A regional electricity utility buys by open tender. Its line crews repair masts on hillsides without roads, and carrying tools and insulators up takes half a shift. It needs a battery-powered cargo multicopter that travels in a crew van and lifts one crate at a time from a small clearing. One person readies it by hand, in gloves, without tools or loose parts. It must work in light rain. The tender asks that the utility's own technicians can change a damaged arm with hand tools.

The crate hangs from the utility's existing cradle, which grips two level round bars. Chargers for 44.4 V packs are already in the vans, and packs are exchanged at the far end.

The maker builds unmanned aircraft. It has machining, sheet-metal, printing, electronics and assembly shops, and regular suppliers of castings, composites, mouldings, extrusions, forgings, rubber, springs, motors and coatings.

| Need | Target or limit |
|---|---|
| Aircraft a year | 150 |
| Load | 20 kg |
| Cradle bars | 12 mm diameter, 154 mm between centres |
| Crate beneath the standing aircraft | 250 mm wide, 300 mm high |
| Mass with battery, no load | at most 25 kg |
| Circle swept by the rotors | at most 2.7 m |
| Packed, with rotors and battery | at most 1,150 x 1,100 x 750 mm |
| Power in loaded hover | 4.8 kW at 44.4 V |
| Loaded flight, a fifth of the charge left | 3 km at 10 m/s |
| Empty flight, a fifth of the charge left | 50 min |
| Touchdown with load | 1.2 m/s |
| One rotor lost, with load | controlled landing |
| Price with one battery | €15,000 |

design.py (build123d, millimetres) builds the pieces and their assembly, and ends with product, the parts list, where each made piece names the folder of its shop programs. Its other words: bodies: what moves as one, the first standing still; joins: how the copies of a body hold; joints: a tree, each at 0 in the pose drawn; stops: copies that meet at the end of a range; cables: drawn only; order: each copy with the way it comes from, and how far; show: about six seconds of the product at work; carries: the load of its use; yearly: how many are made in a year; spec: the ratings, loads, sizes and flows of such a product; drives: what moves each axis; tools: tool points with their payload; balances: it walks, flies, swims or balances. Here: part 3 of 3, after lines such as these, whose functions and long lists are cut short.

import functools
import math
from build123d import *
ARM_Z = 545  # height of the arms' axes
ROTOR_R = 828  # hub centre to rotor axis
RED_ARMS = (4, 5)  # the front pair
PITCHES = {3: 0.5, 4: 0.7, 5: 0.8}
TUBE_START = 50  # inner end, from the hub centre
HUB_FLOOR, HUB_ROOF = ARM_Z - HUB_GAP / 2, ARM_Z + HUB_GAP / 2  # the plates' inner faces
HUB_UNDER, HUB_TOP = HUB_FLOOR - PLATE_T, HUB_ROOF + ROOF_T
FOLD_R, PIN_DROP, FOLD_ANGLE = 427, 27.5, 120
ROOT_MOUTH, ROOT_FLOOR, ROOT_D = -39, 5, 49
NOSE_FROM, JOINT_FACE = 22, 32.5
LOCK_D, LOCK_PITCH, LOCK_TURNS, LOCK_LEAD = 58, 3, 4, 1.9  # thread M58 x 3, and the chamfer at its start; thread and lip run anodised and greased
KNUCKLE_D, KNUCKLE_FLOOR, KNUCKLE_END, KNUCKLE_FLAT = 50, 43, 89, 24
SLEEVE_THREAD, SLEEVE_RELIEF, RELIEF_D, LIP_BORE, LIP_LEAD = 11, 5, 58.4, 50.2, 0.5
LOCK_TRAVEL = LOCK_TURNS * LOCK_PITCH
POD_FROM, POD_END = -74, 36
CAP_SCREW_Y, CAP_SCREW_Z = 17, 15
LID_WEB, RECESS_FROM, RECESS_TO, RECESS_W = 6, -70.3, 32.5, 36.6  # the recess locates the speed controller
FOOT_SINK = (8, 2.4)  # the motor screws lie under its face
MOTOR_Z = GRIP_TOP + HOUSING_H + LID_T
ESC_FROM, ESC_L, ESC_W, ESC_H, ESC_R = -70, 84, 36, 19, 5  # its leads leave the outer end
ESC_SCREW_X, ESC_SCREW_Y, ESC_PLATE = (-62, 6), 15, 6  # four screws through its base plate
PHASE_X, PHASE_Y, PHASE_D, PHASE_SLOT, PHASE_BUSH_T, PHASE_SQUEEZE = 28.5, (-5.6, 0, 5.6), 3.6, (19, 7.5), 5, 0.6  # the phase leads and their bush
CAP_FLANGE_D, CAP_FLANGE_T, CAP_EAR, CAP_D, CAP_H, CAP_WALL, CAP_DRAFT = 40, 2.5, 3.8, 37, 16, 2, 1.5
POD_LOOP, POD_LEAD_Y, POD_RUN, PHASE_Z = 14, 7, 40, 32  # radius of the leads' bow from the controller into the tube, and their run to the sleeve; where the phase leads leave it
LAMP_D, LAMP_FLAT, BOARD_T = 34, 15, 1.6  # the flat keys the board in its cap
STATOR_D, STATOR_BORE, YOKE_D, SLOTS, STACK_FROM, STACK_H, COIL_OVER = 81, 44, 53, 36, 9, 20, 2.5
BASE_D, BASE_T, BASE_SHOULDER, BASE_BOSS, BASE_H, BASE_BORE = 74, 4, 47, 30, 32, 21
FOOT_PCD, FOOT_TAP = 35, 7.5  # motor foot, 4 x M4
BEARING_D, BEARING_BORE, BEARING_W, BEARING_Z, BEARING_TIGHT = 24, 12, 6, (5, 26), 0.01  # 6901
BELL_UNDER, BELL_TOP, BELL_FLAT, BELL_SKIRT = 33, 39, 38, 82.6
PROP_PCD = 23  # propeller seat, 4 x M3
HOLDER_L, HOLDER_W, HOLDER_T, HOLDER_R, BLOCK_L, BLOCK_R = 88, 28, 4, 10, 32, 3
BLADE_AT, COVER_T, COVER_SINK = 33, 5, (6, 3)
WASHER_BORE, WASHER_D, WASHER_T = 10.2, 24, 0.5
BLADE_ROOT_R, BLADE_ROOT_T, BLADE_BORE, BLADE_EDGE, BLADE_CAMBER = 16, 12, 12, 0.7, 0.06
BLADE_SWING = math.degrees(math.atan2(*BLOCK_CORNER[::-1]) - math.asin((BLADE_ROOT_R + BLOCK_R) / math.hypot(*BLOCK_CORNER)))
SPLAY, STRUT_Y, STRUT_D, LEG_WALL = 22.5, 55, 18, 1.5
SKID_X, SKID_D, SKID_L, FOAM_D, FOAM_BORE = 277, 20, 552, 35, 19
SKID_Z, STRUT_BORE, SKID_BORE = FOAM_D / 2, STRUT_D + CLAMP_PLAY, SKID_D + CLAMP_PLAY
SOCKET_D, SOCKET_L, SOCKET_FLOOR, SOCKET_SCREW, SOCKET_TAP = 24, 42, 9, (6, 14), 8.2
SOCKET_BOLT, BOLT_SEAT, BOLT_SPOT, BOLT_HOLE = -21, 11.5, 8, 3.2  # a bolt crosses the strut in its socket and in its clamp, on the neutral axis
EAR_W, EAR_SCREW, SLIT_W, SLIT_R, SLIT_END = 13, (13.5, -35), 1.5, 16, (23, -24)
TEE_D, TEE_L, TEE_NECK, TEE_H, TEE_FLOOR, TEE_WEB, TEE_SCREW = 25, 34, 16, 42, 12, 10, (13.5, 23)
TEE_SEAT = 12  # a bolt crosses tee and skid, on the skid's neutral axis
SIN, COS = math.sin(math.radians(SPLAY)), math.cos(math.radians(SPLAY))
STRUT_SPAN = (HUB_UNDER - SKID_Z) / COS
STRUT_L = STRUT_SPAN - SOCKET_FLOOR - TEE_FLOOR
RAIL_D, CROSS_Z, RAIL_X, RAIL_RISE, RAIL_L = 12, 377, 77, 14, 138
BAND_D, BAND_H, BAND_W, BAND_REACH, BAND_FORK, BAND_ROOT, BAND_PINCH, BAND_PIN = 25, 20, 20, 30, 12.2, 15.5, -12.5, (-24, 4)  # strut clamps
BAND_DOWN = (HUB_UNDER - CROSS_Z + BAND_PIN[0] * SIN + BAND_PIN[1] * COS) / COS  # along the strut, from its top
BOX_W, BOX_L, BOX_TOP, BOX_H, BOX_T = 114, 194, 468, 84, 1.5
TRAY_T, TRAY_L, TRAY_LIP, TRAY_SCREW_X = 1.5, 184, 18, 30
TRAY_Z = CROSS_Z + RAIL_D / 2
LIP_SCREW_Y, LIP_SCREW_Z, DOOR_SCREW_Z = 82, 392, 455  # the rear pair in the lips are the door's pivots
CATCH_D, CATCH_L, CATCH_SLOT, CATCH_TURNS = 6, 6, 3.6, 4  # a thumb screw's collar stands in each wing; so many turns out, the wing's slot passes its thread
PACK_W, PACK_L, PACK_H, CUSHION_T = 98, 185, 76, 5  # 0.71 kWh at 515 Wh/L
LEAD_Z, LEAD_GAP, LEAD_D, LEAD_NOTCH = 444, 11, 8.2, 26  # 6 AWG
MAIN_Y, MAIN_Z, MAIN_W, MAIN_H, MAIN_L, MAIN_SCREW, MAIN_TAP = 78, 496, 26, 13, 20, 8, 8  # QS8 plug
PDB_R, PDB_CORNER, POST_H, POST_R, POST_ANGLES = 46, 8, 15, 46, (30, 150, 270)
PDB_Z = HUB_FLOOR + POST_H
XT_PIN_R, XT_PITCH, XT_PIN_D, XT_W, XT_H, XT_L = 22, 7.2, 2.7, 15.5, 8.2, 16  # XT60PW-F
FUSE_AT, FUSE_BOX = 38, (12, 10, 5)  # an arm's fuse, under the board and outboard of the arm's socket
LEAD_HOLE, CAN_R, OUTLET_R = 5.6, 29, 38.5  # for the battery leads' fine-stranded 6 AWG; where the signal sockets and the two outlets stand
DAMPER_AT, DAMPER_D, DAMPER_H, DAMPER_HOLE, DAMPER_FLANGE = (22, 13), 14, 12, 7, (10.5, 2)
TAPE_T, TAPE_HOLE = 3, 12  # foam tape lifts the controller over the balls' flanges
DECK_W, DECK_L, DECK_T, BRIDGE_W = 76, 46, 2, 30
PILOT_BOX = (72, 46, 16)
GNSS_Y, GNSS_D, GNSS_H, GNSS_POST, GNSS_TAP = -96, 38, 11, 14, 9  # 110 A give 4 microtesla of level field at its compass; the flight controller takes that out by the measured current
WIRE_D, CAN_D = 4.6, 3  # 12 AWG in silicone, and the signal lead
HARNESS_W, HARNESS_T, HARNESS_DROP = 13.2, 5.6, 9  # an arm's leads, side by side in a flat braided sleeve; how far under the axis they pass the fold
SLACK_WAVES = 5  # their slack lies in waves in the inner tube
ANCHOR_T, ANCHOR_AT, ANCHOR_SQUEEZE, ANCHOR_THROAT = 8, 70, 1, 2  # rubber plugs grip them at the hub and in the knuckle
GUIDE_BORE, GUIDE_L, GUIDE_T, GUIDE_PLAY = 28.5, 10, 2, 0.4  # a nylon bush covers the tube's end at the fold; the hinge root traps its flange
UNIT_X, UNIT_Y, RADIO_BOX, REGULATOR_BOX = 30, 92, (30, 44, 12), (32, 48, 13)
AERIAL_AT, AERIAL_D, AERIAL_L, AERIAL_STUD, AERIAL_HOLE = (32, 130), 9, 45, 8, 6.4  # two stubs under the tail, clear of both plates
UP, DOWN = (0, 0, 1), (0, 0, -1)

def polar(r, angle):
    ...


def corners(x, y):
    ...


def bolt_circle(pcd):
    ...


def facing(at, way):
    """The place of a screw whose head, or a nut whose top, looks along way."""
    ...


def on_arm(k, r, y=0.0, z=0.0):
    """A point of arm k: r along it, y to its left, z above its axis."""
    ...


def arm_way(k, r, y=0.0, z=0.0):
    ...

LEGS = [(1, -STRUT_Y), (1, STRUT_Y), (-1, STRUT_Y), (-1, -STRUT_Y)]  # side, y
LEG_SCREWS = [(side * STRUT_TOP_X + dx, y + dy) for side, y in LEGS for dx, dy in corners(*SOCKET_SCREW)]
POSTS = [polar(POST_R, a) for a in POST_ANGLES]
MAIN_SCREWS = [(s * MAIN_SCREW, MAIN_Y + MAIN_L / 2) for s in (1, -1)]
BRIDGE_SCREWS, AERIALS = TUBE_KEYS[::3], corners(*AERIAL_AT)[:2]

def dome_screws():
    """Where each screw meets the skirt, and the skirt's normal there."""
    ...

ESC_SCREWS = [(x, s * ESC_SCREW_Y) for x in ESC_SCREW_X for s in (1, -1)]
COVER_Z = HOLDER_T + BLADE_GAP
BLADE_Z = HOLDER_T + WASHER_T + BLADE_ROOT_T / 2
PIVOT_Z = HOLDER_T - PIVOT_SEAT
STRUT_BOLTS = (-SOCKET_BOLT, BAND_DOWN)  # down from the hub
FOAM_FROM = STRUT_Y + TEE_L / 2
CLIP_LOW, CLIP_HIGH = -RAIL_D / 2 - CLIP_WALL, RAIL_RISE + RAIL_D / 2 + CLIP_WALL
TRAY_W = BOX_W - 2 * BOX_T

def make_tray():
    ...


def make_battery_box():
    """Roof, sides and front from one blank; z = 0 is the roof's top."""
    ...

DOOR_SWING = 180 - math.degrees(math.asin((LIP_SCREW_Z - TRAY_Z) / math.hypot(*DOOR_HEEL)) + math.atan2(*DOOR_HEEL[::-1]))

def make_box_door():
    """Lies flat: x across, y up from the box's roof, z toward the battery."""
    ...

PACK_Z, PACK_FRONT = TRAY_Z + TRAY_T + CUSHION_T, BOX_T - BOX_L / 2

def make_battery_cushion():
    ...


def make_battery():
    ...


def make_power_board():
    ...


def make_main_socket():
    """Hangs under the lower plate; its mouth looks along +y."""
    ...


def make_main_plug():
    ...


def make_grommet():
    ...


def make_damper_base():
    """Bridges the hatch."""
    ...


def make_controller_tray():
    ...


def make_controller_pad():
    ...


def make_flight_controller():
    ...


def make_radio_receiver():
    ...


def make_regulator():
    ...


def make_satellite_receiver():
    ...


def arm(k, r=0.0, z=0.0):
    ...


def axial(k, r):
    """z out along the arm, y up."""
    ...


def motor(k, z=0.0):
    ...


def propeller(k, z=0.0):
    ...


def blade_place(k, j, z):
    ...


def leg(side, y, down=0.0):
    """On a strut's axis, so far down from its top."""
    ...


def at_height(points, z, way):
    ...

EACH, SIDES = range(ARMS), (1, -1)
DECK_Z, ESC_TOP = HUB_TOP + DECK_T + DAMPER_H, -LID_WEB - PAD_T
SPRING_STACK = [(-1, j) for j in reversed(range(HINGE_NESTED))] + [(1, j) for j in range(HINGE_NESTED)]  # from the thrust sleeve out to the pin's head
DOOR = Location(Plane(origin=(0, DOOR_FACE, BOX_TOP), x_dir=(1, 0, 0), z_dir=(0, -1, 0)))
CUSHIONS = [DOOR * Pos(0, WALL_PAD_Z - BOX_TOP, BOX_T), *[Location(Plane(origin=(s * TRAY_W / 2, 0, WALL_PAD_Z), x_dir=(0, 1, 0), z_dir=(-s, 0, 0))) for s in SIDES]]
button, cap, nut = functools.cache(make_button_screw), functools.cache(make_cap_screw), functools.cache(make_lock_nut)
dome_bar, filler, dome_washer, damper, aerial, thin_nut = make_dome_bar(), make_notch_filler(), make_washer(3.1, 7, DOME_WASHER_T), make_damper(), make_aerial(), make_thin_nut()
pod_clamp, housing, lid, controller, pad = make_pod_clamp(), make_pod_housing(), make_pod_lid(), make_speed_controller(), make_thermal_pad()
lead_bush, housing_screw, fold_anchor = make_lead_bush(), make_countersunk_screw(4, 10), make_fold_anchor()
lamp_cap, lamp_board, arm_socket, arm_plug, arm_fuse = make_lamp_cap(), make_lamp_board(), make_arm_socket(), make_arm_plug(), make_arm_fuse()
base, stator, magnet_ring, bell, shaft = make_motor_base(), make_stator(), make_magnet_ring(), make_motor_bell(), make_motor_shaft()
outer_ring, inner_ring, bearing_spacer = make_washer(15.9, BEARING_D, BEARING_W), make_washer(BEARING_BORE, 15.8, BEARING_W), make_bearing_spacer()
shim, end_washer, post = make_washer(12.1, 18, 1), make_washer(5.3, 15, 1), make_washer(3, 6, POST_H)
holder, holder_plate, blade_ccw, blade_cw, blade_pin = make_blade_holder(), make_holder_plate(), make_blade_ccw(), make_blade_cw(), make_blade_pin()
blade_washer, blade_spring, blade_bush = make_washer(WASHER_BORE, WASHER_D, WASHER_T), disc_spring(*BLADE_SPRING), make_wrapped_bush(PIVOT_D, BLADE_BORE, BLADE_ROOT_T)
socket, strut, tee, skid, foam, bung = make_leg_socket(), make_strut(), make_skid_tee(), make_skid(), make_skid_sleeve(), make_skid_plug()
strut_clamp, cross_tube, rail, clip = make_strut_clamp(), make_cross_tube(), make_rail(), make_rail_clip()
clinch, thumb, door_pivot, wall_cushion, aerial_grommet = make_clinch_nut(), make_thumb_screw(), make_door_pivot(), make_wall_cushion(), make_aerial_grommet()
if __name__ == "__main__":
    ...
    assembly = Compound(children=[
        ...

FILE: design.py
        *[motor(k, -PHASE_BUSH_T) * Pos(PHASE_X, 0) * lead_bush for k in EACH],  # Lead bush
        *[motor(k, -LID_WEB) * pad for k in EACH],  # Thermal pad
        *[motor(k, ESC_TOP) * controller for k in EACH],  # Speed controller
        *[motor(k) * p * button(3, 12) for k in EACH for p in at_height(ESC_SCREWS, ESC_TOP - ESC_PLATE, DOWN)],  # Controller screw
        *[axial(k, ROTOR_R + POD_END) * lamp_board for k in EACH],  # Lamp board
        *[axial(k, ROTOR_R + POD_END) * lamp_cap for k in EACH],  # Lamp cap
        *[axial(k, ROTOR_R + POD_END + CAP_FLANGE_T) * Pos(s * CAP_SCREW_Y, CAP_SCREW_Z) * button(3, 8) for k in EACH for s in SIDES],  # Lamp screw
        *[motor(k) * base for k in EACH],  # Motor base
        *[motor(k) * p * button(4, 10) for k in EACH for p in at_height(bolt_circle(FOOT_PCD), FOOT_SINK[1] - LID_WEB, DOWN)],  # Motor screw
        *[motor(k) * stator for k in EACH],  # Stator
        *[motor(k, z) * outer_ring for k in EACH for z in BEARING_Z],  # Bearing outer ring
        *[motor(k, z) * inner_ring for k in EACH for z in BEARING_Z],  # Bearing inner ring
        *[motor(k, BEARING_Z[0] + BEARING_W) * bearing_spacer for k in EACH],  # Bearing spacer
        *[propeller(k) * magnet_ring for k in EACH],  # Magnet ring
        *[propeller(k) * bell for k in EACH],  # Motor bell
        *[propeller(k) * shaft for k in EACH],  # Motor shaft
        *[motor(k, BASE_H) * shim for k in EACH],  # Shaft shim
        *[motor(k, BEARING_Z[0] - 1) * end_washer for k in EACH],  # Shaft washer
        *[motor(k) * facing((0, 0, BEARING_Z[0] - 1), DOWN) * button(5, 10) for k in EACH],  # Shaft screw
        *[propeller(k, BELL_TOP) * holder for k in EACH],  # Blade holder
        *[propeller(k, BELL_TOP + COVER_Z) * holder_plate for k in EACH],  # Holder plate
        *[propeller(k, BELL_TOP) * p * cap(3, 25) for k in EACH for p in at_height(bolt_circle(PROP_PCD), COVER_Z + COVER_T - COVER_SINK[1], UP)],  # Holder screw
        *[blade_place(k, j, z) * blade_washer for k in EACH for z in (HOLDER_T, BLADE_Z + BLADE_ROOT_T / 2) for j in (0, 1)],  # Blade washer
        *[blade_place(k, j, BLADE_Z + BLADE_ROOT_T / 2 + WASHER_T) * blade_spring for k in EACH for j in (0, 1)],  # Blade spring
        *[blade_place(k, j, HOLDER_T + WASHER_T) * blade_bush for k in EACH for j in (0, 1)],  # Blade bush
        *[blade_place(k, j, BLADE_Z) * blade_ccw for k in EACH[1::2] for j in (0, 1)],  # Blade CCW
        *[blade_place(k, j, BLADE_Z) * blade_cw for k in EACH[::2] for j in (0, 1)],  # Blade CW
        *[blade_place(k, j, PIVOT_Z) * blade_pin for k in EACH for j in (0, 1)],  # Blade pin
        *[blade_place(k, j, 0) * Rot(180, 0, 0) * button(5, 10) for k in EACH for j in (0, 1)],  # Blade pin screw
        *[leg(*at) * socket for at in LEGS],  # Leg socket
        *[p * button(4, 10) for p in at_height(LEG_SCREWS, HUB_FLOOR, UP)],  # Leg screw
        *[leg(*at) * facing((EAR_SCREW[0], EAR_W / 2, EAR_SCREW[1]), (0, 1, 0)) * cap(3, 12) for at in LEGS],  # Socket pinch screw
        *[leg(*at, SOCKET_FLOOR + STRUT_L) * strut for at in LEGS],  # Strut
        *[leg(*at, down) * facing((0, BOLT_SEAT, 0), (0, 1, 0)) * cap(3, 30) for at in LEGS for down in STRUT_BOLTS],  # Strut bolt
        *[leg(*at, down) * facing((0, -BOLT_SEAT, 0), (0, -1, 0)) * nut(3) for at in LEGS for down in STRUT_BOLTS],  # Strut nut
        *[leg(*at, STRUT_SPAN) * tee for at in LEGS],  # Skid tee
        *[leg(*at, STRUT_SPAN) * facing((TEE_WEB / 2, s * TEE_SCREW[0], TEE_SCREW[1]), (1, 0, 0)) * cap(3, 10) for at in LEGS for s in SIDES],  # Tee screw
        *[leg(side, 0, STRUT_SPAN) * Rot(90, 0, 0) * Pos(0, 0, -SKID_L / 2) * skid for side in SIDES],  # Skid
        *[leg(*at, STRUT_SPAN) * facing((TEE_SEAT, 0, 0), (1, 0, 0)) * cap(3, 30) for at in LEGS],  # Skid bolt
        *[leg(*at, STRUT_SPAN) * facing((-TEE_SEAT, 0, 0), (-1, 0, 0)) * nut(3) for at in LEGS],  # Skid nut
        *[facing((side * SKID_X, math.copysign(FOAM_FROM, y), SKID_Z), (0, y, 0)) * foam for side, y in LEGS],  # Skid sleeve
        *[facing((side * SKID_X, math.copysign(SKID_L / 2, y), SKID_Z), (0, y, 0)) * bung for side, y in LEGS],  # Skid plug
        *[leg(*at, BAND_DOWN) * strut_clamp for at in LEGS],  # Strut clamp
        *[leg(*at, BAND_DOWN) * facing((x, BAND_W / 2, z), (0, 1, 0)) * cap(3, 20) for at in LEGS for x, z in ((BAND_PINCH, 0), BAND_PIN)],  # Strut clamp screw
        *[Location((0, s * STRUT_Y, CROSS_Z)) * cross_tube for s in SIDES],  # Cross tube
        *[Location((x, y, CROSS_Z)) * clip for x, y in corners(RAIL_X, STRUT_Y)],  # Rail clip
        *[Location((s * RAIL_X, 0, CROSS_Z + RAIL_RISE), (0, 0, 90)) * rail for s in SIDES],  # Rail
        *[p * button(3, 35) for p in at_height(corners(RAIL_X, STRUT_Y), CROSS_Z + CLIP_LOW, DOWN)],  # Rail screw
        *[p * nut(3) for p in at_height(corners(RAIL_X, STRUT_Y), CROSS_Z + CLIP_HIGH, UP)],  # Rail nut
        Location((0, 0, TRAY_Z)) * make_tray(),  # Tray-1
        *[p * button(3, 12) for p in at_height(corners(TRAY_SCREW_X, STRUT_Y), TRAY_Z + TRAY_T, UP)],  # Tray screw
        *[facing((x, y, LIP_SCREW_Z), (-x, 0, 0)) * clinch for x, y in corners(TRAY_W / 2 - TRAY_T, LIP_SCREW_Y)],  # Tray clinch nut
        Location((0, 0, BOX_TOP)) * make_battery_box(),  # Battery box-1
        *[facing((s * BOX_W / 2, -LIP_SCREW_Y, LIP_SCREW_Z), (s, 0, 0)) * button(3, 5) for s in SIDES],  # Box screw
        *[facing((s * BOX_W / 2, LIP_SCREW_Y, LIP_SCREW_Z), (s, 0, 0)) * door_pivot for s in SIDES],  # Door pivot
        *[facing((s * TRAY_W / 2, LIP_SCREW_Y, DOOR_SCREW_Z), (-s, 0, 0)) * clinch for s in SIDES],  # Box clinch nut
        DOOR * make_box_door(),  # Box door-1
        *[facing((s * BOX_W / 2, LIP_SCREW_Y, DOOR_SCREW_Z), (s, 0, 0)) * thumb for s in SIDES],  # Door screw
        Location((0, 0, TRAY_Z + TRAY_T)) * make_battery_cushion(),  # Battery cushion-1
        *[p * wall_cushion for p in CUSHIONS],  # Wall cushion
        Location((0, PACK_FRONT + PACK_L / 2, PACK_Z)) * make_battery(),  # Battery-1
        Location((0, MAIN_Y + MAIN_L / 2, HUB_UNDER)) * make_main_socket(),  # Main socket-1
        *[p * button(3, 10) for p in at_height(MAIN_SCREWS, HUB_FLOOR, UP)],  # Main socket screw
        Location((0, MAIN_Y + MAIN_L, MAIN_Z)) * make_main_plug(),  # Main plug-1

        Location((0, 0, HUB_FLOOR)) * make_grommet(),  # Grommet-1
        Location((0, 0, PDB_Z)) * make_power_board(),  # Power board-1
        *[p * post for p in at_height(POSTS, HUB_FLOOR, UP)],  # Board post
        *[p * button(3, 10) for p in at_height(POSTS, HUB_UNDER, DOWN)],  # Post screw
        *[p * button(3, 8) for p in at_height(POSTS, PDB_Z + BOARD_T, UP)],  # Board screw
        *[arm(k, XT_PIN_R, PDB_Z + BOARD_T - ARM_Z) * arm_socket for k in EACH],  # Arm socket
        *[arm(k, XT_PIN_R + XT_L / 2 - 1, PDB_Z + BOARD_T - ARM_Z) * arm_plug for k in EACH],  # Arm plug
        *[arm(k, FUSE_AT, PDB_Z - ARM_Z) * arm_fuse for k in EACH],  # Arm fuse
        Location((0, 0, HUB_TOP)) * make_damper_base(),  # Damper base-1
        *[p * button(4, 12) for p in at_height(BRIDGE_SCREWS, HUB_TOP + DECK_T, UP)],  # Damper base screw
        *[p * damper for p in at_height(corners(*DAMPER_AT), DECK_Z - DAMPER_H / 2, UP)],  # Damper
        Location((0, 0, DECK_Z)) * make_controller_tray(),  # Controller tray-1
        Location((0, 0, DECK_Z + DECK_T)) * make_controller_pad(),  # Controller pad-1
        Location((0, 0, DECK_Z + DECK_T + TAPE_T)) * make_flight_controller(),  # Flight controller-1
        Location((0, GNSS_Y, HUB_TOP)) * make_satellite_receiver(),  # Satellite receiver-1
        facing((0, GNSS_Y, HUB_ROOF), DOWN) * button(3, 10),  # Satellite screw-1
        Location((-UNIT_X, UNIT_Y, HUB_TOP)) * make_radio_receiver(),  # Radio receiver-1
        *[p * aerial for p in at_height(AERIALS, HUB_UNDER, UP)],  # Aerial
        *[p * thin_nut for p in at_height(AERIALS, HUB_FLOOR, UP)],  # Aerial nut
        *[p * aerial_grommet for p in at_height(AERIALS, HUB_TOP, UP)],  # Aerial grommet
        Location((UNIT_X, UNIT_Y, HUB_TOP)) * make_regulator(),  # Regulator-1
    ])


# ================================================================ the product
def copies(name, first, count=1):
    return [f"{name}-{first + i + 1}" for i in range(count)]


def of(k, *kinds):
    """The copies of arm or leg k; a kind is a name, or a name and how many each one has."""
    return [c for kind in kinds for name, n in [(kind, 1) if isinstance(kind, str) else kind] for c in copies(name, k * n, n)]


def one(k, name):
    return f"{name}-{k + 1}"


def outer_tube_of(k):
    return one(RED_ARMS.index(k), "Red outer tube") if k in RED_ARMS else one(k, "Outer tube")


def blade_of(k, j):
    return one(k // 2 * 2 + j, "Blade CCW" if k % 2 else "Blade CW")


def made(folder, material, finish, **more):
    return {"folder": folder, "material": material, "finish": finish, **more}


def bought(name, material, finish, grams, **more):
    return {"bought": name, "material": material, "finish": finish, "grams": grams, **more}


def thread(male, d, start, end, pitch=None):
    return {"male": male, "d": d, "pitch": pitch or PITCHES[d], "from": list(start), "to": list(end)}


def put(names, way, travel):
    return {"put": [names] if isinstance(names, str) else names, "from": list(way), "travel": travel}


AL, AL_HARD, AL_SHEET = "aluminium 6061-T6", "aluminium 7075-T6", "aluminium 5052-H32"
BLACK, PAINTED, CARBON, SILVER = "#202020 anodised", "#202020 paint", "#3c3c3c paint", "aluminium"
MOTOR_KIT = "frameless outrunner motor 8120, 36 slots 40 poles, 110 KV, 50 V 60 A"
SPRING_STEEL, LINED = "spring steel 51CrV4", "mild steel strip with sintered bronze and PTFE lining"
# Every screw in a metal thread goes in with medium thread locker, those of the blade pins and shafts too; every loose nut but the aerials' is a nylon lock nut.
SCREWS = {
    "ISO4017 M4x60": ["Root bolt"], "ISO4762 M4x10": ["Hinge root screw"], "ISO4762 M4x8": ["Knuckle screw"], "ISO4762 M3x30": ["Strut bolt", "Skid bolt"], "ISO4762 M3x25": ["Holder screw"],
    "ISO4762 M3x20": ["Strut clamp screw"], "ISO4762 M3x16": ["Pod pinch screw"], "ISO4762 M3x12": ["Socket pinch screw"], "ISO4762 M3x10": ["Tee screw"], "ISO10642 M4x10": ["Housing screw"],
    "ISO7380 M5x10": ["Shaft screw", "Blade pin screw"], "ISO7380 M4x10": ["Tube screw", "Tube lock screw", "Motor screw", "Leg screw"], "ISO7380 M4x12": ["Damper base screw"], "ISO7380 M3x35": ["Rail screw"],
    "ISO7380 M3x12": ["Tray screw", "Controller screw"], "ISO7380 M3x10": ["Bar screw", "Main socket screw", "Post screw", "Satellite screw"],
    "ISO7380 M3x8": ["Spacer screw", "Dome screw", "Lamp screw", "Board screw"], "ISO7380 M3x6": ["Pod locating screw", "Lid screw"], "ISO7380 M3x5": ["Box screw", "Blanking screw"],
    "ISO7040 M5": ["Hinge nut"], "ISO7089 M5": ["Hinge washer"], "ISO10511 M4": ["Root nut"], "ISO10511 M3": ["Rail nut", "Strut nut", "Skid nut"], "ISO4035 M6": ["Aerial nut"],
    "CLINCH M3": ["Tray clinch nut", "Box clinch nut"]}
BRIGHT = ["Pod pinch screw", "Pod locating screw", "Lid screw", "Lamp screw", "Satellite screw"]  # A2, which leaves the compass alone

PIECES = {
    "Lower plate": made("lower_plate", AL_HARD, BLACK),
    "Upper plate": made("upper_plate", AL_HARD, BLACK),
    "Root clamp": made("root_clamp", AL, BLACK),
    "Root cap": made("root_cap", AL, BLACK),
    "Plate spacer": made("plate_spacer", AL, SILVER),
    "Dome": made("dome", "ASA", "white plastic"),
    "Dome gasket": made("dome_gasket", "foam", "light grey plastic"),
    "Dome bar": made("dome_bar", AL, SILVER),
    "Arm collar": made("arm_collar", "rubber EPDM", "black rubber"),
    "Notch filler": made("notch_filler", "rubber EPDM", "white rubber"),
    "Inner tube": made("inner_tube", AL_HARD, CARBON),
    "Lead anchor": made("lead_anchor", "rubber EPDM", "black rubber"),
    "Fold anchor": made("fold_anchor", "rubber EPDM", "black rubber"),
    "Outer tube": made("outer_tube", AL, CARBON),
    "Red outer tube": made("outer_tube", AL, "#e01820 paint"),
    "Hinge root": made("hinge_root", AL, BLACK, threads=[thread(True, LOCK_D, (NOSE_FROM, 0, 0), (JOINT_FACE, 0, 0), LOCK_PITCH)]),
    "Hinge knuckle": made("hinge_knuckle", AL, BLACK),
    "Friction plate": made("friction_plate", "phosphor bronze", "bronze"),
    "Thrust sleeve": made("thrust_sleeve", "stainless steel 303", "stainless steel"),
    "Lock sleeve": made("lock_sleeve", AL, BLACK, threads=[thread(False, LOCK_D, (0, 0, 0), (0, 0, SLEEVE_THREAD), LOCK_PITCH)]),
    "Pod clamp": made("pod_clamp", AL, SILVER),
    "Pod housing": made("pod_housing", AL, SILVER),
    "Pod lid": made("pod_lid", AL, SILVER),
    "Lead bush": made("lead_bush", "rubber EPDM", "black rubber"),
    "Lamp cap": made("lamp_cap", "PC", "#e8e8e8 plastic"),
    "Lamp board": made("lamp_board", "FR4", "white plastic"),
    "Motor base": made("motor_base", AL, SILVER),
    "Motor bell": made("motor_bell", AL, SILVER),
    "Motor shaft": made("motor_shaft", "stainless steel 303", "stainless steel"),
    "Bearing spacer": made("bearing_spacer", AL, SILVER),
    "Blade pin": made("blade_pin", "stainless steel 303", "stainless steel"),
    "Blade holder": made("blade_holder", AL_HARD, BLACK),
    "Holder plate": made("holder_plate", AL_HARD, BLACK),
    "Blade CCW": made("blade_ccw", "PA6-CF30", "#3a3a3a plastic"),
    "Blade CW": made("blade_cw", "PA6-CF30", "#3a3a3a plastic"),
    "Leg socket": made("leg_socket", AL, BLACK),
    "Strut": made("strut", AL_HARD, BLACK),
    "Skid tee": made("skid_tee", AL, BLACK),
    "Skid": made("skid", AL_HARD, CARBON),
    "Skid sleeve": made("skid_sleeve", "foam", "#2c2c2c rubber"),
    "Skid plug": made("skid_plug", "rubber EPDM", "black rubber"),
    "Strut clamp": made("strut_clamp", AL, BLACK),
    "Cross tube": made("cross_tube", AL, BLACK),
    "Rail": made("rail", AL, BLACK),
    "Rail clip": made("rail_clip", AL, BLACK),
    "Tray": made("tray", AL_SHEET, BLACK),
    "Battery box": made("battery_box", AL_SHEET, PAINTED),
    "Box door": made("box_door", AL_SHEET, PAINTED),
    "Battery cushion": made("battery_cushion", "foam", "dark grey rubber"),
    "Wall cushion": made("wall_cushion", "foam", "dark grey rubber"),
    "Power board": made("power_board", "FR4", "green plastic"),
    "Damper base": made("damper_base", "phenolic laminate", "black plastic"),
    "Controller tray": made("controller_tray", "stainless steel 304", "stainless steel"),
    "Controller pad": made("controller_pad", "foam", "dark grey rubber"),
    "Stator": bought(MOTOR_KIT, "copper on silicon steel", "copper", 370),
    "Magnet ring": bought(MOTOR_KIT, "steel and neodymium", "#282828 paint", 175),
    "Bearing outer ring": {"bought": "BEARING 6901"},
    "Bearing inner ring": {"bought": "BEARING 6901"},
    "Shaft shim": bought("shim ring 12 x 18 x 1, steel, DIN 988", "steel strip, cold rolled", "steel", 1.1),
    "Shaft washer": bought("large or penny washer ISO7093 M5, 15 x 1, zinc steel", "mild steel", "zinc steel", 1.2),
    "Speed controller": bought("brushless speed controller 80 A, 6 to 14 cells, CAN, 5 V lamp output, potted, with 1 m leads", "potted circuit board", "black plastic", 110),
    "Thermal pad": bought("thermal pad 84 x 36 x 0.5, glass-reinforced, 3 W/mK", "silicone", "light blue rubber", 4),
    "Hinge pin": bought("shoulder screw 6 x 40, M5, ISO 7379, 12.9", "alloy steel 12.9", "blackened steel", 12.6, threads=[thread(True, 5, (0, 0, -2.4), (0, 0, -9.5))]),
    "Hinge bush": bought("wrapped composite bush 6 x 8 x 6", LINED, "tin-plated steel", 0.99),
    "Hinge spring": bought("disc spring DIN 2093 A, 12.5 x 6.2 x 0.7, 660 N", SPRING_STEEL, "phosphated, dark grey", 0.51, flexible=True),
    "Blade bush": bought("wrapped composite bush 10 x 12 x 12", LINED, "tin-plated steel", 3.1),
    "Blade spring": bought("disc spring DIN 2093 C, 20 x 10.2 x 0.5, 254 N", SPRING_STEEL, "phosphated, dark grey", 0.91, flexible=True),
    "Blade washer": bought("plastic washer M10, 10.2 x 24 x 0.5, nylon", "PA6", "dark grey plastic", 0.2),
    "Lead guide": bought("open cable bush for a 32 mm hole, bore 28.5, nylon", "PA6", "black plastic", 2),
    "Dome washer": bought("rubber sealing washer M3, 3.1 x 7 x 1", "rubber", "white rubber", 0.04),
    "Lock ring": {"bought": "ORING 51x2"},
    "Door screw": bought("knurled thumb screw M3 x 6, with collar, head 12 x 7.5, with nylon locking patch", "stainless steel 303", "blackened steel", 3.5,
                         threads=[thread(True, 3, (0, 0, 0), (0, 0, -CATCH_L))]),
    "Door pivot": bought("low-head shoulder screw 5 x 2, M3 x 5", "stainless steel 303", "blackened steel", 1.5, threads=[thread(True, 3, (0, 0, 0), (0, 0, -5))]),
    "Battery": bought("lithium battery pack 44.4 V 16 Ah, 12 semi-solid cells, 10 C, 20 C peak, with protection, thermistor and fuse", "lithium pouch cells", "dark blue plastic", 3000),
    "Main socket": bought("anti-spark connector QS8, 300 A peak, panel socket", "PA6", "black plastic", 22,
                          threads=[thread(False, 3, (s * MAIN_SCREW, 0, 0), (s * MAIN_SCREW, 0, -MAIN_TAP)) for s in SIDES]),
    "Main plug": bought("anti-spark connector QS8, 300 A peak, cable plug", "PA6", "black plastic", 18),
    "Arm socket": bought("connector XT60PW-F, 60 A, board socket", "PA6", "yellow plastic", 4),
    "Arm plug": bought("connector XT60, 60 A, cable plug", "PA6", "yellow plastic", 4),
    "Arm fuse": bought("surface-mounted fuse 80 A, 75 V DC, 12 x 10 x 5", "ceramic", "white plastic", 2),
    "Grommet": bought("rubber grommet for a 40 mm hole, 40 x 32, 3 mm panel", "rubber", "black rubber", 6),
    "Board post": bought("nylon round spacer M3 x 15, threaded, outside 6", "PA6", "white plastic", 0.4, threads=[thread(False, 3, (0, 0, 0), (0, 0, POST_H))]),
    "Damper": bought("hollow damping ball 14 x 12, for 7 mm holes, 0.3 N/mm", "silicone", "light blue rubber", 1),
    "Flight controller": bought("flight controller 5 V 3 W, with gyros, accelerometers, barometer, CAN and arming interlock", "aluminium", "grey paint", 85),
    "Satellite receiver": bought("satellite receiver with compass, 5 V 0.5 W, on its foot", "ABS", "black plastic", 40, threads=[thread(False, 3, (0, 0, 0), (0, 0, GNSS_TAP))]),
    "Aerial grommet": bought("push-in rubber grommet for an 8 mm hole, 8 x 4, with one flange", "rubber", "black rubber", 0.4),
    "Radio receiver": bought("radio receiver 2.4 GHz, 12 V 2 W, with telemetry and two aerial sockets", "ABS", "dark grey plastic", 25),
    "Aerial": bought("stub aerial 2.4 GHz, 9 x 45, on an M6 stud, with coaxial lead", "ABS", "black plastic", 6, threads=[thread(True, 6, (0, 0, 0), (0, 0, AERIAL_STUD), 1)]),
    "Regulator": bought("step-down regulator, 18 to 60 V in, 5 V 5 A and 12 V 3 A out, fused", "aluminium", "blue paint", 35),
    **{name: {"bought": size, **({"finish": "stainless steel"} if name in BRIGHT else {})} for size, names in SCREWS.items() for name in names},
}

BODIES, JOINS, JOINTS, STOPS, DRIVES = {"frame": []}, [], [], [], []
for k in EACH:
    n, out, left = k + 1, arm_way(k, 1), arm_way(k, 0, 1)
    BODIES[f"arm {n}"] = [outer_tube_of(k)] + of(
        k, "Hinge knuckle", ("Hinge bush", 2), "Lock ring", ("Knuckle screw", 2), "Fold anchor", "Pod clamp", ("Pod pinch screw", 3), "Pod locating screw", "Pod housing",
        ("Housing screw", 4), "Pod lid", ("Lid screw", 4), ("Blanking screw", 2), "Lead bush", "Thermal pad", "Speed controller", ("Controller screw", 4), "Lamp board", "Lamp cap", ("Lamp screw", 2),
        "Motor base", ("Motor screw", 4), "Stator", ("Bearing outer ring", 2))
    BODIES[f"sleeve {n}"] = of(k, "Lock sleeve")
    BODIES[f"propeller {n}"] = of(k, ("Bearing inner ring", 2), "Bearing spacer", "Magnet ring", "Motor bell", "Motor shaft", "Shaft shim", "Shaft washer", "Shaft screw", "Blade holder", "Holder plate",
                                  ("Holder screw", 4), ("Blade washer", 4), ("Blade spring", 2), ("Blade pin", 2), ("Blade pin screw", 2))
    # The sleeve holds an arm open; folded, it is held by the friction plates. The sleeve turns and slides on the knuckle, and the root's thread draws it along.
    JOINTS += [
        {"name": f"fold {n}", "type": "hinge", "on": "frame", "moves": f"arm {n}", "at": on_arm(k, FOLD_R, 0, -PIN_DROP), "axis": left, "range": [0, FOLD_ANGLE],
         "after": {f"lock {n}.slide": LOCK_TRAVEL}, "holds_by": of(k, "Lock sleeve", "Hinge root")},
        {"name": f"lock {n}", "type": "turn-slide", "on": f"arm {n}", "moves": f"sleeve {n}", "at": on_arm(k, FOLD_R + NOSE_FROM), "axis": out, "range": [0, LOCK_TRAVEL],
         "holds_by": of(k, "Lock ring", "Lock sleeve")},
        {"name": f"rotor {n}", "type": "hinge", "on": f"arm {n}", "moves": f"propeller {n}", "at": on_arm(k, ROTOR_R, 0, MOTOR_Z + BEARING_Z[1]), "axis": list(UP)}]
    STOPS += [{"joint": f"fold {n}", "at": end, "between": of(k, "Hinge knuckle", "Hinge root")} for end in (0, FOLD_ANGLE)]
    STOPS += [{"joint": f"lock {n}.slide", "at": 0, "between": of(k, "Lock sleeve", "Hinge knuckle")},
              {"joint": f"lock {n}.slide", "at": LOCK_TRAVEL, "between": [one(k, "Lock sleeve"), one(2 * k, "Knuckle screw")]}]
    DRIVES.append({"joint": f"rotor {n}", "by": of(k, "Stator", "Magnet ring"), "rated": 3, "peak": 5, "speed": 27000, "brake": False})  # 0.087 N m/A at 35 and 58 A; 4500 rpm
    for j, letter in enumerate("ab"):
        BODIES[f"blade {n}{letter}"] = [blade_of(k, j), one(2 * k + j, "Blade bush")]
        JOINTS.append({"name": f"pivot {n}{letter}", "type": "hinge", "on": f"propeller {n}", "moves": f"blade {n}{letter}", "axis": list(UP), "range": [-BLADE_SWING, BLADE_SWING],
                       "at": on_arm(k, ROTOR_R, SIDES[j] * BLADE_AT, MOTOR_Z + BELL_TOP + BLADE_Z), "holds_by": [one(4 * k + 2 + j, "Blade washer"), blade_of(k, j)]})
        STOPS += [{"joint": f"pivot {n}{letter}", "at": s * BLADE_SWING, "between": [blade_of(k, j), one(k, "Blade holder")]} for s in SIDES]
        JOINS += [[one(2 * k + j, "Hinge bush"), one(k, "Hinge knuckle"), "press"], [one(2 * k + j, "Bearing outer ring"), one(k, "Motor base"), "press"],
                  [one(2 * k + j, "Blade bush"), blade_of(k, j), "press"]]
    JOINS += [of(k, a, b) + [how] for a, b, how in [
        ("Hinge root", "Inner tube", "glue"), ("Arm collar", "Inner tube", "press"), ("Lead anchor", "Inner tube", "press"), ("Stator", "Motor base", "glue"), ("Magnet ring", "Motor bell", "press"),
        ("Motor shaft", "Motor bell", "press"), ("Arm plug", "Arm socket", "press"), ("Fold anchor", "Hinge knuckle", "press"), ("Lead bush", "Pod lid", "press")]]
    JOINS += [[one(k, name), outer_tube_of(k), how] for name, how in (("Hinge knuckle", "glue"), ("Pod clamp", "clamp"))]
    JOINS += [[one(k, name), "Power board-1", "solder"] for name in ("Arm socket", "Arm fuse")] + [[one(k, "Notch filler"), "Dome gasket-1", "glue"]]
for i in range(len(LEGS)):
    JOINS += [of(i, name, "Strut") + ["clamp"] for name in ("Leg socket", "Strut clamp", "Skid tee")]
    JOINS += [[one(i, name), one(i // 2, "Skid"), how] for name, how in (("Skid tee", "clamp"), ("Skid sleeve", "press"), ("Skid plug", "press"))]
    JOINS.append([one(i, "Tray clinch nut"), "Tray-1", "press"])
JOINS += [[c, "Battery box-1", "press"] for c in copies("Box clinch nut", 0, 2)] + [[c, "Battery box-1", "glue"] for c in copies("Wall cushion", 1, 2)]
JOINS += [["Main plug-1", "Main socket-1", "press"]] + [[c, "Upper plate-1", "press"] for c in copies("Aerial grommet", 0, 2)]
JOINS += [[f"{a}-1", f"{b}-1", "glue"] for a, b in [  # radio and regulator stand on foam tape
    ("Dome gasket", "Lower plate"), ("Battery cushion", "Tray"), ("Wall cushion", "Box door"), ("Controller pad", "Controller tray"), ("Flight controller", "Controller pad"),
    ("Radio receiver", "Upper plate"), ("Regulator", "Upper plate")]]

BODIES["door"] = ["Box door-1", "Wall cushion-1"]
for j, side in enumerate(SIDES):
    BODIES[f"catch {j + 1}"] = of(j, "Door screw")
    JOINTS.append({"name": f"catch {j + 1}", "type": "screw", "on": "frame", "moves": f"catch {j + 1}", "at": [side * BOX_W / 2, LIP_SCREW_Y, DOOR_SCREW_Z], "axis": [side, 0, 0],
                   "pitch": PITCHES[3], "range": [0, 360 * CATCH_L / PITCHES[3]], "comes_out": True, "holds_by": of(j, "Door screw", "Box clinch nut")})
    STOPS.append({"joint": f"catch {j + 1}", "at": 0, "between": [one(j, "Door screw"), "Battery box-1"]})
JOINTS.append({"name": "door", "type": "hinge", "on": "frame", "moves": "door", "at": [0, LIP_SCREW_Y, LIP_SCREW_Z], "axis": [-1, 0, 0], "range": [0, DOOR_SWING],
               "after": {f"catch {n}": 360 * CATCH_TURNS for n in (1, 2)}, "holds_by": ["Door screw-1", "Box door-1"]})
STOPS.append({"joint": "door", "at": DOOR_SWING, "between": ["Box door-1", "Tray-1"]})


def arm_steps(k):
    """Motor, pod and arm are each built on the bench. The controller's leads are fed, plugs first, through the pod's port, the outer arm and the inner arm.
    The sleeve is run back while the hinge is pinned."""
    n, out, back, left, right = k + 1, arm_way(k, 1), arm_way(k, -1), arm_way(k, 0, 1), arm_way(k, 0, -1)
    bearings = [[one(2 * k + j, "Bearing outer ring"), one(2 * k + j, "Bearing inner ring")] for j in (0, 1)]
    return [
        {"group": f"bell {n}", "steps": [{"put": of(k, "Motor bell")}, put(of(k, "Motor shaft"), UP, 40), put(of(k, "Magnet ring"), DOWN, 30), put(of(k, "Shaft shim"), DOWN, 35)]},
        {"group": f"lid {n}", "steps": [{"put": of(k, "Pod lid")}, put(of(k, ("Blanking screw", 2)), UP, 12)]},
        {"group": f"motor {n}", "steps": [
            {"put": of(k, "Motor base")}, put(bearings[0], DOWN, 15), put(of(k, "Bearing spacer"), UP, 25), put(bearings[1], UP, 10), put(of(k, "Stator"), UP, 30), put(f"@bell {n}", UP, 35),
            put(of(k, "Shaft washer"), DOWN, 10), put(of(k, "Shaft screw"), DOWN, 20), put(f"@lid {n}", DOWN, 10), put(of(k, ("Motor screw", 4)), DOWN, 20),
            put(of(k, "Lead bush"), DOWN, 15), put(of(k, "Thermal pad"), DOWN, 10), put(of(k, "Speed controller"), DOWN, 10), put(of(k, ("Controller screw", 4)), DOWN, 30)]},
        {"group": f"pod {n}", "steps": [
            {"put": of(k, "Pod clamp")}, put(of(k, "Pod housing"), UP, 10), put(of(k, ("Housing screw", 4)), UP, 40), put(f"@motor {n}", UP, 30),
            put(copies("Lid screw", 4 * k, 2), left, 12), put(copies("Lid screw", 4 * k + 2, 2), right, 12)]},
        {"group": f"outer arm {n}", "steps": [
            {"put": of(k, "Hinge knuckle")}, put(one(2 * k, "Hinge bush"), left, 30), put(one(2 * k + 1, "Hinge bush"), right, 30), put(of(k, "Lock ring"), out, 60),
            put(of(k, "Lock sleeve"), out, 75), put(outer_tube_of(k), out, 55), put(one(2 * k, "Knuckle screw"), UP, 25), put(one(2 * k + 1, "Knuckle screw"), DOWN, 25),
            put(f"@pod {n}", out, 115), put(of(k, "Pod locating screw", ("Pod pinch screw", 3)), left, 40), put(of(k, "Fold anchor"), back, 50),
            put(of(k, "Lamp board"), out, 15), put(of(k, "Lamp cap"), out, 15), put(of(k, ("Lamp screw", 2)), out, 30)]},
        {"group": f"tube {n}", "steps": [{"put": of(k, "Inner tube")}, put(of(k, "Lead guide"), out, 12)]},
        {"group": f"arm {n}", "steps": [
            {"put": of(k, "Hinge root")}, put(f"@tube {n}", back, 50), put(of(k, "Hinge root screw"), UP, 15), put(of(k, "Arm collar"), back, 115),
            put(of(k, ("Friction plate", 2)), DOWN, 20), put(f"@outer arm {n}", out, 50), put(of(k, "Thrust sleeve"), left, 25),
            *[put(c, left, 25) for c in of(k, ("Hinge spring", len(SPRING_STACK)))], put(of(k, "Hinge pin"), left, 60), put(of(k, "Hinge washer"), right, 20),
            put(of(k, "Hinge nut"), right, 20), put(of(k, "Lead anchor"), back, 30), put(of(k, "Arm plug"), back, 10)]}]


def propeller_steps(k):
    """Each propeller is built and balanced on the bench."""
    return [
        *[{"group": f"blade {k + 1}{'ab'[j]}", "steps": [{"put": [blade_of(k, j)]}, put(one(2 * k + j, "Blade bush"), UP, 15)]} for j in (0, 1)],
        {"group": f"propeller {k + 1}", "steps": [
            {"put": of(k, "Blade holder")}, put(copies("Blade washer", 4 * k, 2), UP, 15), *[put(f"@blade {k + 1}{letter}", UP, 30) for letter in "ab"],
            put(copies("Blade washer", 4 * k + 2, 2), UP, 10), put(of(k, ("Blade spring", 2)), UP, 10), put(of(k, "Holder plate"), UP, 10),
            put(of(k, ("Blade pin", 2)), UP, 25), put(of(k, ("Blade pin screw", 2)), DOWN, 20)]}]


def leg_steps():
    """The struts go into their sockets, the clamps slide up them, and each is bolted in its place; then come tees and skids."""
    steps = []
    for i, (side, y) in enumerate(LEGS):
        down, near, far = (side * SIN, 0, -COS), (0, side, 0), (0, -side, 0)
        steps += [put(of(i, "Strut"), down, 40), put(of(i, "Strut clamp"), down, 410), put(of(i, ("Strut bolt", 2)), near, 35), put(of(i, ("Strut nut", 2)), far, 10),
                  put(of(i, "Socket pinch screw"), near, 16), put(one(2 * i, "Strut clamp screw"), near, 24)]
    for i, (side, y) in enumerate(LEGS):
        steps.append(put(of(i, "Skid tee"), (side * SIN, 0, -COS), 35))
    for j, side in enumerate(SIDES):
        outboard, inboard = (side * COS, 0, SIN), (-side * COS, 0, -SIN)
        steps += [put(of(j, "Skid"), (0, 1, 0), 360), put(of(j, ("Skid bolt", 2)), outboard, 35), put(of(j, ("Skid nut", 2)), inboard, 10), put(of(j, ("Tee screw", 4)), outboard, 20)]
    for i, (side, y) in enumerate(LEGS):
        steps += [put(of(i, "Skid sleeve"), (0, y / STRUT_Y, 0), 210), put(of(i, "Skid plug"), (0, y / STRUT_Y, 0), 16)]
    return steps


def all_of(name, count):
    return copies(name, 0, count)


def each_side(name, travel):
    return [put(one(j, name), (side, 0, 0), travel) for j, side in enumerate(SIDES)]


# The root bolts fix the lower clamps and stand as studs for caps and upper plate. The closed hub then carries each arm as it slides in to its tube screw;
# the nuts draw the caps down, and a screw from above locks each tube.
ORDER = [
    {"put": ["Lower plate-1"]},
    put(all_of("Root clamp", 12), UP, 10), put(all_of("Root bolt", 24), DOWN, 65), put(all_of("Tube screw", 6), DOWN, 15),
    put("Main socket-1", DOWN, 10), put(all_of("Main socket screw", 2), UP, 12), put("Grommet-1", UP, 10), put("Dome gasket-1", DOWN, 40), put(all_of("Notch filler", 6), UP, 10),
    put(all_of("Plate spacer", 6) + all_of("Board post", 3) + all_of("Dome bar", 2), UP, 10),
    put(all_of("Spacer screw", 6) + all_of("Post screw", 3) + all_of("Bar screw", 4), DOWN, 15),
    put(all_of("Aerial", 2), DOWN, 12), put(all_of("Aerial nut", 2), UP, 10), put(all_of("Leg socket", 4), DOWN, 10), put(all_of("Leg screw", 16), UP, 15),
    {"group": "board", "steps": [{"put": ["Power board-1"]}, put(all_of("Arm fuse", 6), DOWN, 10), put(all_of("Arm socket", 6), UP, 10)]},
    put("@board", UP, 50), put(all_of("Board screw", 3), UP, 35), put(all_of("Root cap", 12), UP, 40),
    {"group": "deck", "steps": [{"put": ["Upper plate-1"]}, put(["Satellite receiver-1", "Radio receiver-1", "Regulator-1", *all_of("Aerial grommet", 2)], UP, 10), put("Satellite screw-1", DOWN, 12)]},
    put("@deck", UP, 25), put(copies("Spacer screw", 6, 6), UP, 12),
    *[step for k in EACH for step in arm_steps(k) + [put(f"@arm {k + 1}", arm_way(k, 1), 130)]],
    put(all_of("Root nut", 24), UP, 15), put(all_of("Tube lock screw", 4), UP, 15),
    {"group": "mount", "steps": [{"put": ["Damper base-1"]}, put(all_of("Damper", 4), UP, 10), put("Controller tray-1", UP, 10), put("Controller pad-1", UP, 10),
                                 put("Flight controller-1", UP, 10)]},
    put("@mount", UP, 40), put(all_of("Damper base screw", 2), UP, 15),
    *leg_steps(),
    {"group": "hood", "steps": [{"put": ["Battery box-1"]}, put(["Box clinch nut-1", "Wall cushion-2"], (-1, 0, 0), 10), put(["Box clinch nut-2", "Wall cushion-3"], (1, 0, 0), 10)]},
    {"group": "tray", "steps": [
        {"put": ["Tray-1"]}, put(["Tray clinch nut-1", "Tray clinch nut-4"], (-1, 0, 0), 10), put(["Tray clinch nut-2", "Tray clinch nut-3"], (1, 0, 0), 10),
        put(all_of("Cross tube", 2), DOWN, 10), put(all_of("Tray screw", 4), UP, 40), put("Battery cushion-1", UP, 20), put("@hood", UP, 25), *each_side("Box screw", 10),
        put(["Rail clip-1", "Rail clip-4"], (1, 0, 0), 45), put(["Rail clip-2", "Rail clip-3"], (-1, 0, 0), 45), put(all_of("Rail", 2), (0, -1, 0), 140),
        put(all_of("Rail screw", 4), DOWN, 40), put(all_of("Rail nut", 4), UP, 10)]},
    put("@tray", DOWN, 120), *[put(one(2 * i + 1, "Strut clamp screw"), (0, side, 0), 24) for i, (side, y) in enumerate(LEGS)],
    put("Dome-1", UP, 90), *[put(one(i, name), out, 12) for i, (at, out) in enumerate(dome_screws()) for name in ("Dome washer", "Dome screw")],
    *[step for k in EACH for step in propeller_steps(k) + [put(f"@propeller {k + 1}", UP, 30)]], put(all_of("Holder screw", 24), UP, 30),
    put("Battery-1", (0, 1, 0), 195),
    {"group": "door", "steps": [{"put": ["Box door-1"]}, put("Wall cushion-1", (0, -1, 0), 35)]},
    put("@door", (0, 1, 0), 35), *each_side("Door pivot", 10), *each_side("Door screw", 10), put("Main plug-1", (0, 1, 0), 15)]


def cable(d, colour, *through):
    return {"d": d, "finish": f"{colour} rubber", "through": [list(stop) for stop in through]}


SLACK_FROM, SLACK_TO = ANCHOR_AT + ANCHOR_T, FOLD_R + ROOT_FLOOR - GUIDE_L
WAVE_STEP = (SLACK_TO - SLACK_FROM) / (4 * SLACK_WAVES)
WAVE_SLOPE = math.degrees(2 * math.atan2(HARNESS_DROP, WAVE_STEP))
WAVE = [(-HARNESS_DROP, 0), (0, WAVE_SLOPE), (HARNESS_DROP, 0), (0, -WAVE_SLOPE)]  # height and slope at each quarter; arcs of radius 21


def arm_cables(k):
    """The waves hold 60 mm of slack, of which the fold takes 39, so the harness is never taut. It bends about its flat side, 18.5 from the pin and 7 clear of the tongue's eye:
    3.3 times its thickness, and 4 times a lead's. The anchor in the knuckle pushes it back as the arm opens."""
    body, out, back, low, pitch = f"arm {k + 1}", arm_way(k, 1), arm_way(k, -1), -HARNESS_DROP, (WIRE_D + CAN_D) / 2
    board, esc = PDB_Z + BOARD_T - ARM_Z, ROTOR_R + ESC_FROM + ESC_L

    def bow(y):
        """Up through the pod's port to the controller's end."""
        return [(body, on_arm(k, esc + POD_LOOP, y, POD_LOOP), UP), (body, on_arm(k, esc, y, 2 * POD_LOOP), back)]

    def run(y, pod_y):
        """From the hub's anchor through the fold to the controller."""
        waves = [("frame", on_arm(k, SLACK_FROM + i * WAVE_STEP, y, z), arm_way(k, along, 0, rise))
                 for i, (z, slope) in enumerate(WAVE * SLACK_WAVES + WAVE[:1]) for along, rise in [polar(1, slope)]]
        return [("frame", on_arm(k, ANCHOR_AT, y, low), out), *waves, ("frame", on_arm(k, FOLD_R + ROOT_FLOOR, y, low), out),
                *[(body, on_arm(k, FOLD_R + x, y, low), out) for x in (JOINT_FACE, KNUCKLE_END)], (body, on_arm(k, esc - POD_RUN, y), out), (body, on_arm(k, esc, pod_y), out), *bow(pod_y)]

    leads = [cable(WIRE_D, colour, ("frame", on_arm(k, XT_PIN_R + 1.5 * XT_L - 1, s * XT_PITCH / 2, board + XT_H / 2), out), *run(s * pitch, s * POD_LEAD_Y))
             for s, colour in zip(SIDES, ("red", "black"))]
    leads += [cable(CAN_D, "grey", ("frame", on_arm(k, *polar(CAN_R, 30), board + 4), UP), ("frame", on_arm(k, TUBE_START - 6, 2, 9), out), *run(0, 2)),
              cable(2.5, "white", (body, on_arm(k, ROTOR_R + POD_END), back), *bow(-2))]
    return leads + [cable(PHASE_D, colour, (body, on_arm(k, esc, y, PHASE_Z), out), (body, on_arm(k, ROTOR_R + PHASE_X, y, MOTOR_Z - PHASE_BUSH_T), UP),
                          (body, on_arm(k, ROTOR_R + PHASE_X, y, MOTOR_Z + STACK_FROM - COIL_OVER), UP)) for y, colour in zip(PHASE_Y, ("blue", "yellow", "orange"))]


def hub_cables():
    fore, aft, right, leads = (0, -1, 0), (0, 1, 0), (1, 0, 0), []
    turn, deck, board, unit = (MAIN_Z - LEAD_Z) / 2, DECK_Z + DECK_T + TAPE_T + 9, PDB_Z + BOARD_T, HUB_TOP + 7
    plug, face, radio = MAIN_Y + 2 * MAIN_L, PILOT_BOX[1] / 2, UNIT_Y + RADIO_BOX[1] / 2
    for s, colour in zip(SIDES, ("red", "black")):
        x = s * LEAD_GAP / 2
        leads.append(cable(LEAD_D, colour, ("frame", [x, PACK_FRONT + PACK_L, LEAD_Z], aft), ("frame", [x, plug, LEAD_Z], aft),
                           ("frame", [x, plug + turn, LEAD_Z + turn], UP), ("frame", [x, plug, MAIN_Z], fore)))
        leads.append(cable(LEAD_D, colour, ("frame", [x, MAIN_Y, MAIN_Z], fore), ("frame", [x, turn, MAIN_Z], fore), ("frame", [x, 0, MAIN_Z + turn], UP), ("frame", [x, 0, PDB_Z], UP)))
        leads.append(cable(2, colour, ("frame", [-s * 1.25, OUTLET_R, board + 7], UP), ("frame", [-s * 1.25, OUTLET_R, HUB_TOP], UP), ("frame", [10, OUTLET_R + 8 + s * 1.25, unit + 3], right),
                           ("frame", [UNIT_X - 5 - s * 1.25, UNIT_Y - REGULATOR_BOX[1] / 2, unit + 3], aft)))
    (x, y), stud = AERIAL_AT, HUB_UNDER + AERIAL_STUD
    return leads + [
        cable(3, "grey", ("frame", [0, -OUTLET_R, board + 4], UP), ("frame", [0, -OUTLET_R, deck - 15], UP), ("frame", [0, -face, deck], aft)),
        cable(3, "black", ("frame", [-10, -face, deck], fore), ("frame", [0, GNSS_Y + GNSS_D / 2, HUB_TOP + GNSS_POST + 4], fore)),
        cable(3, "black", ("frame", [-UNIT_X, face, deck], aft), ("frame", [-UNIT_X, UNIT_Y - RADIO_BOX[1] / 2, unit], aft)),
        cable(3, "red", ("frame", [UNIT_X, face, deck], aft), ("frame", [UNIT_X + 5, UNIT_Y - REGULATOR_BOX[1] / 2, unit], aft)),
        cable(2, "red", ("frame", [UNIT_X - REGULATOR_BOX[0] / 2, UNIT_Y + 10, unit], (-1, 0, 0)), ("frame", [RADIO_BOX[0] / 2 - UNIT_X, UNIT_Y + 10, unit], (-1, 0, 0))),
        cable(1.8, "brown", ("frame", [-x, radio, unit], aft), ("frame", [-x, y, HUB_TOP], DOWN), ("frame", [-x, y, stud], DOWN)),
        cable(1.8, "brown", ("frame", [10 - x, radio, unit], aft), ("frame", [0, y, unit], right), ("frame", [x - 8, y, unit], right), ("frame", [x, y, HUB_TOP], DOWN), ("frame", [x, y, stud], DOWN))]


def every(joint, value):
    return {joint.format(k + 1): value for k in EACH}


def unlock(turns):
    return {**every("lock {}.turn", 360 * turns), **every("lock {}.slide", LOCK_PITCH * turns)}


def spin(turns):
    return {f"rotor {k + 1}": -360 * turns * SIDES[k % 2] for k in EACH}


product = {
    "name": "Folding-arm cargo hexacopter",
    "yearly": 150,
    "pieces": PIECES, "bodies": BODIES, "joins": JOINS, "joints": JOINTS, "stops": STOPS, "drives": DRIVES, "order": ORDER,
    "balances": True,
    "tools": [{"on": "Rail-1", "at": [0, 0, CROSS_Z], "payload_kg": 20}],  # the load hangs on both rails alike
    "carries": [{"on": all_of("Rail", 2), "newtons": 200}],
    # Supply rails
    #   44.4 V (50.4 full), 40 A hovering empty, 110 A with load, 300 A at the flight controller's limit: fused battery, 6 AWG, QS8 plug, 6 AWG, power board.
    #   44.4 V, 18 A hovering with load, 58 A peak to each pod: power board, 80 A fuse, XT60, the 80 A speed controller's own 2 x 12 AWG, uncut through the arm.
    #   One rotor alone reaches 150 N on a full pack; all six together, at the limit and with the pack's sag, 125 N each.
    #   5 V 5 A and 12 V 3 A: regulator, fed from the power board by 2 x 20 AWG; 5 V to the flight controller, 12 V to the radio receiver.
    # Motors: each stator by three phase leads from the controller under it; sensorless, no brake, no encoder.
    # Lamps: 5 V from each speed controller, by a two-core lead.
    # Signals: CAN from the flight controller to the power board's hub, with pack voltage and current; from there one lead in each arm's harness to its speed controller.
    #   Satellite receiver with compass, and radio receiver: one lead each to the flight controller, which also feeds the first. Aerials: a coaxial lead each.
    # Stop: the arming interlock and the radio's stop command cut all six drives.
    "cables": [c for k in EACH for c in arm_cables(k)] + hub_cables(),
    "show": [
        {"move": spin(6), "seconds": 2.5, "steady": True},
        {"move": {**unlock(LOCK_TURNS), **every("pivot {}a", 85), **every("pivot {}b", -85)}, "seconds": 1},
        {"move": every("fold {}", FOLD_ANGLE), "seconds": 1.3},
        {"move": every("fold {}", 0), "seconds": 1.3},
        {"move": {**unlock(0), **every("pivot {}a", 0), **every("pivot {}b", 0)}, "seconds": 0.8},
        {"move": spin(9), "seconds": 1.2, "steady": True}],
    "spec": {"grams": 21000, "size": [None, None, 655], "volts": 44.4, "watts": 4800,
             "loads": [{"on": one(k, "Blade holder"), "newtons": 150, "way": list(UP)} for k in (0, 1)]},  # peak thrust on a side arm and on a diagonal one
}
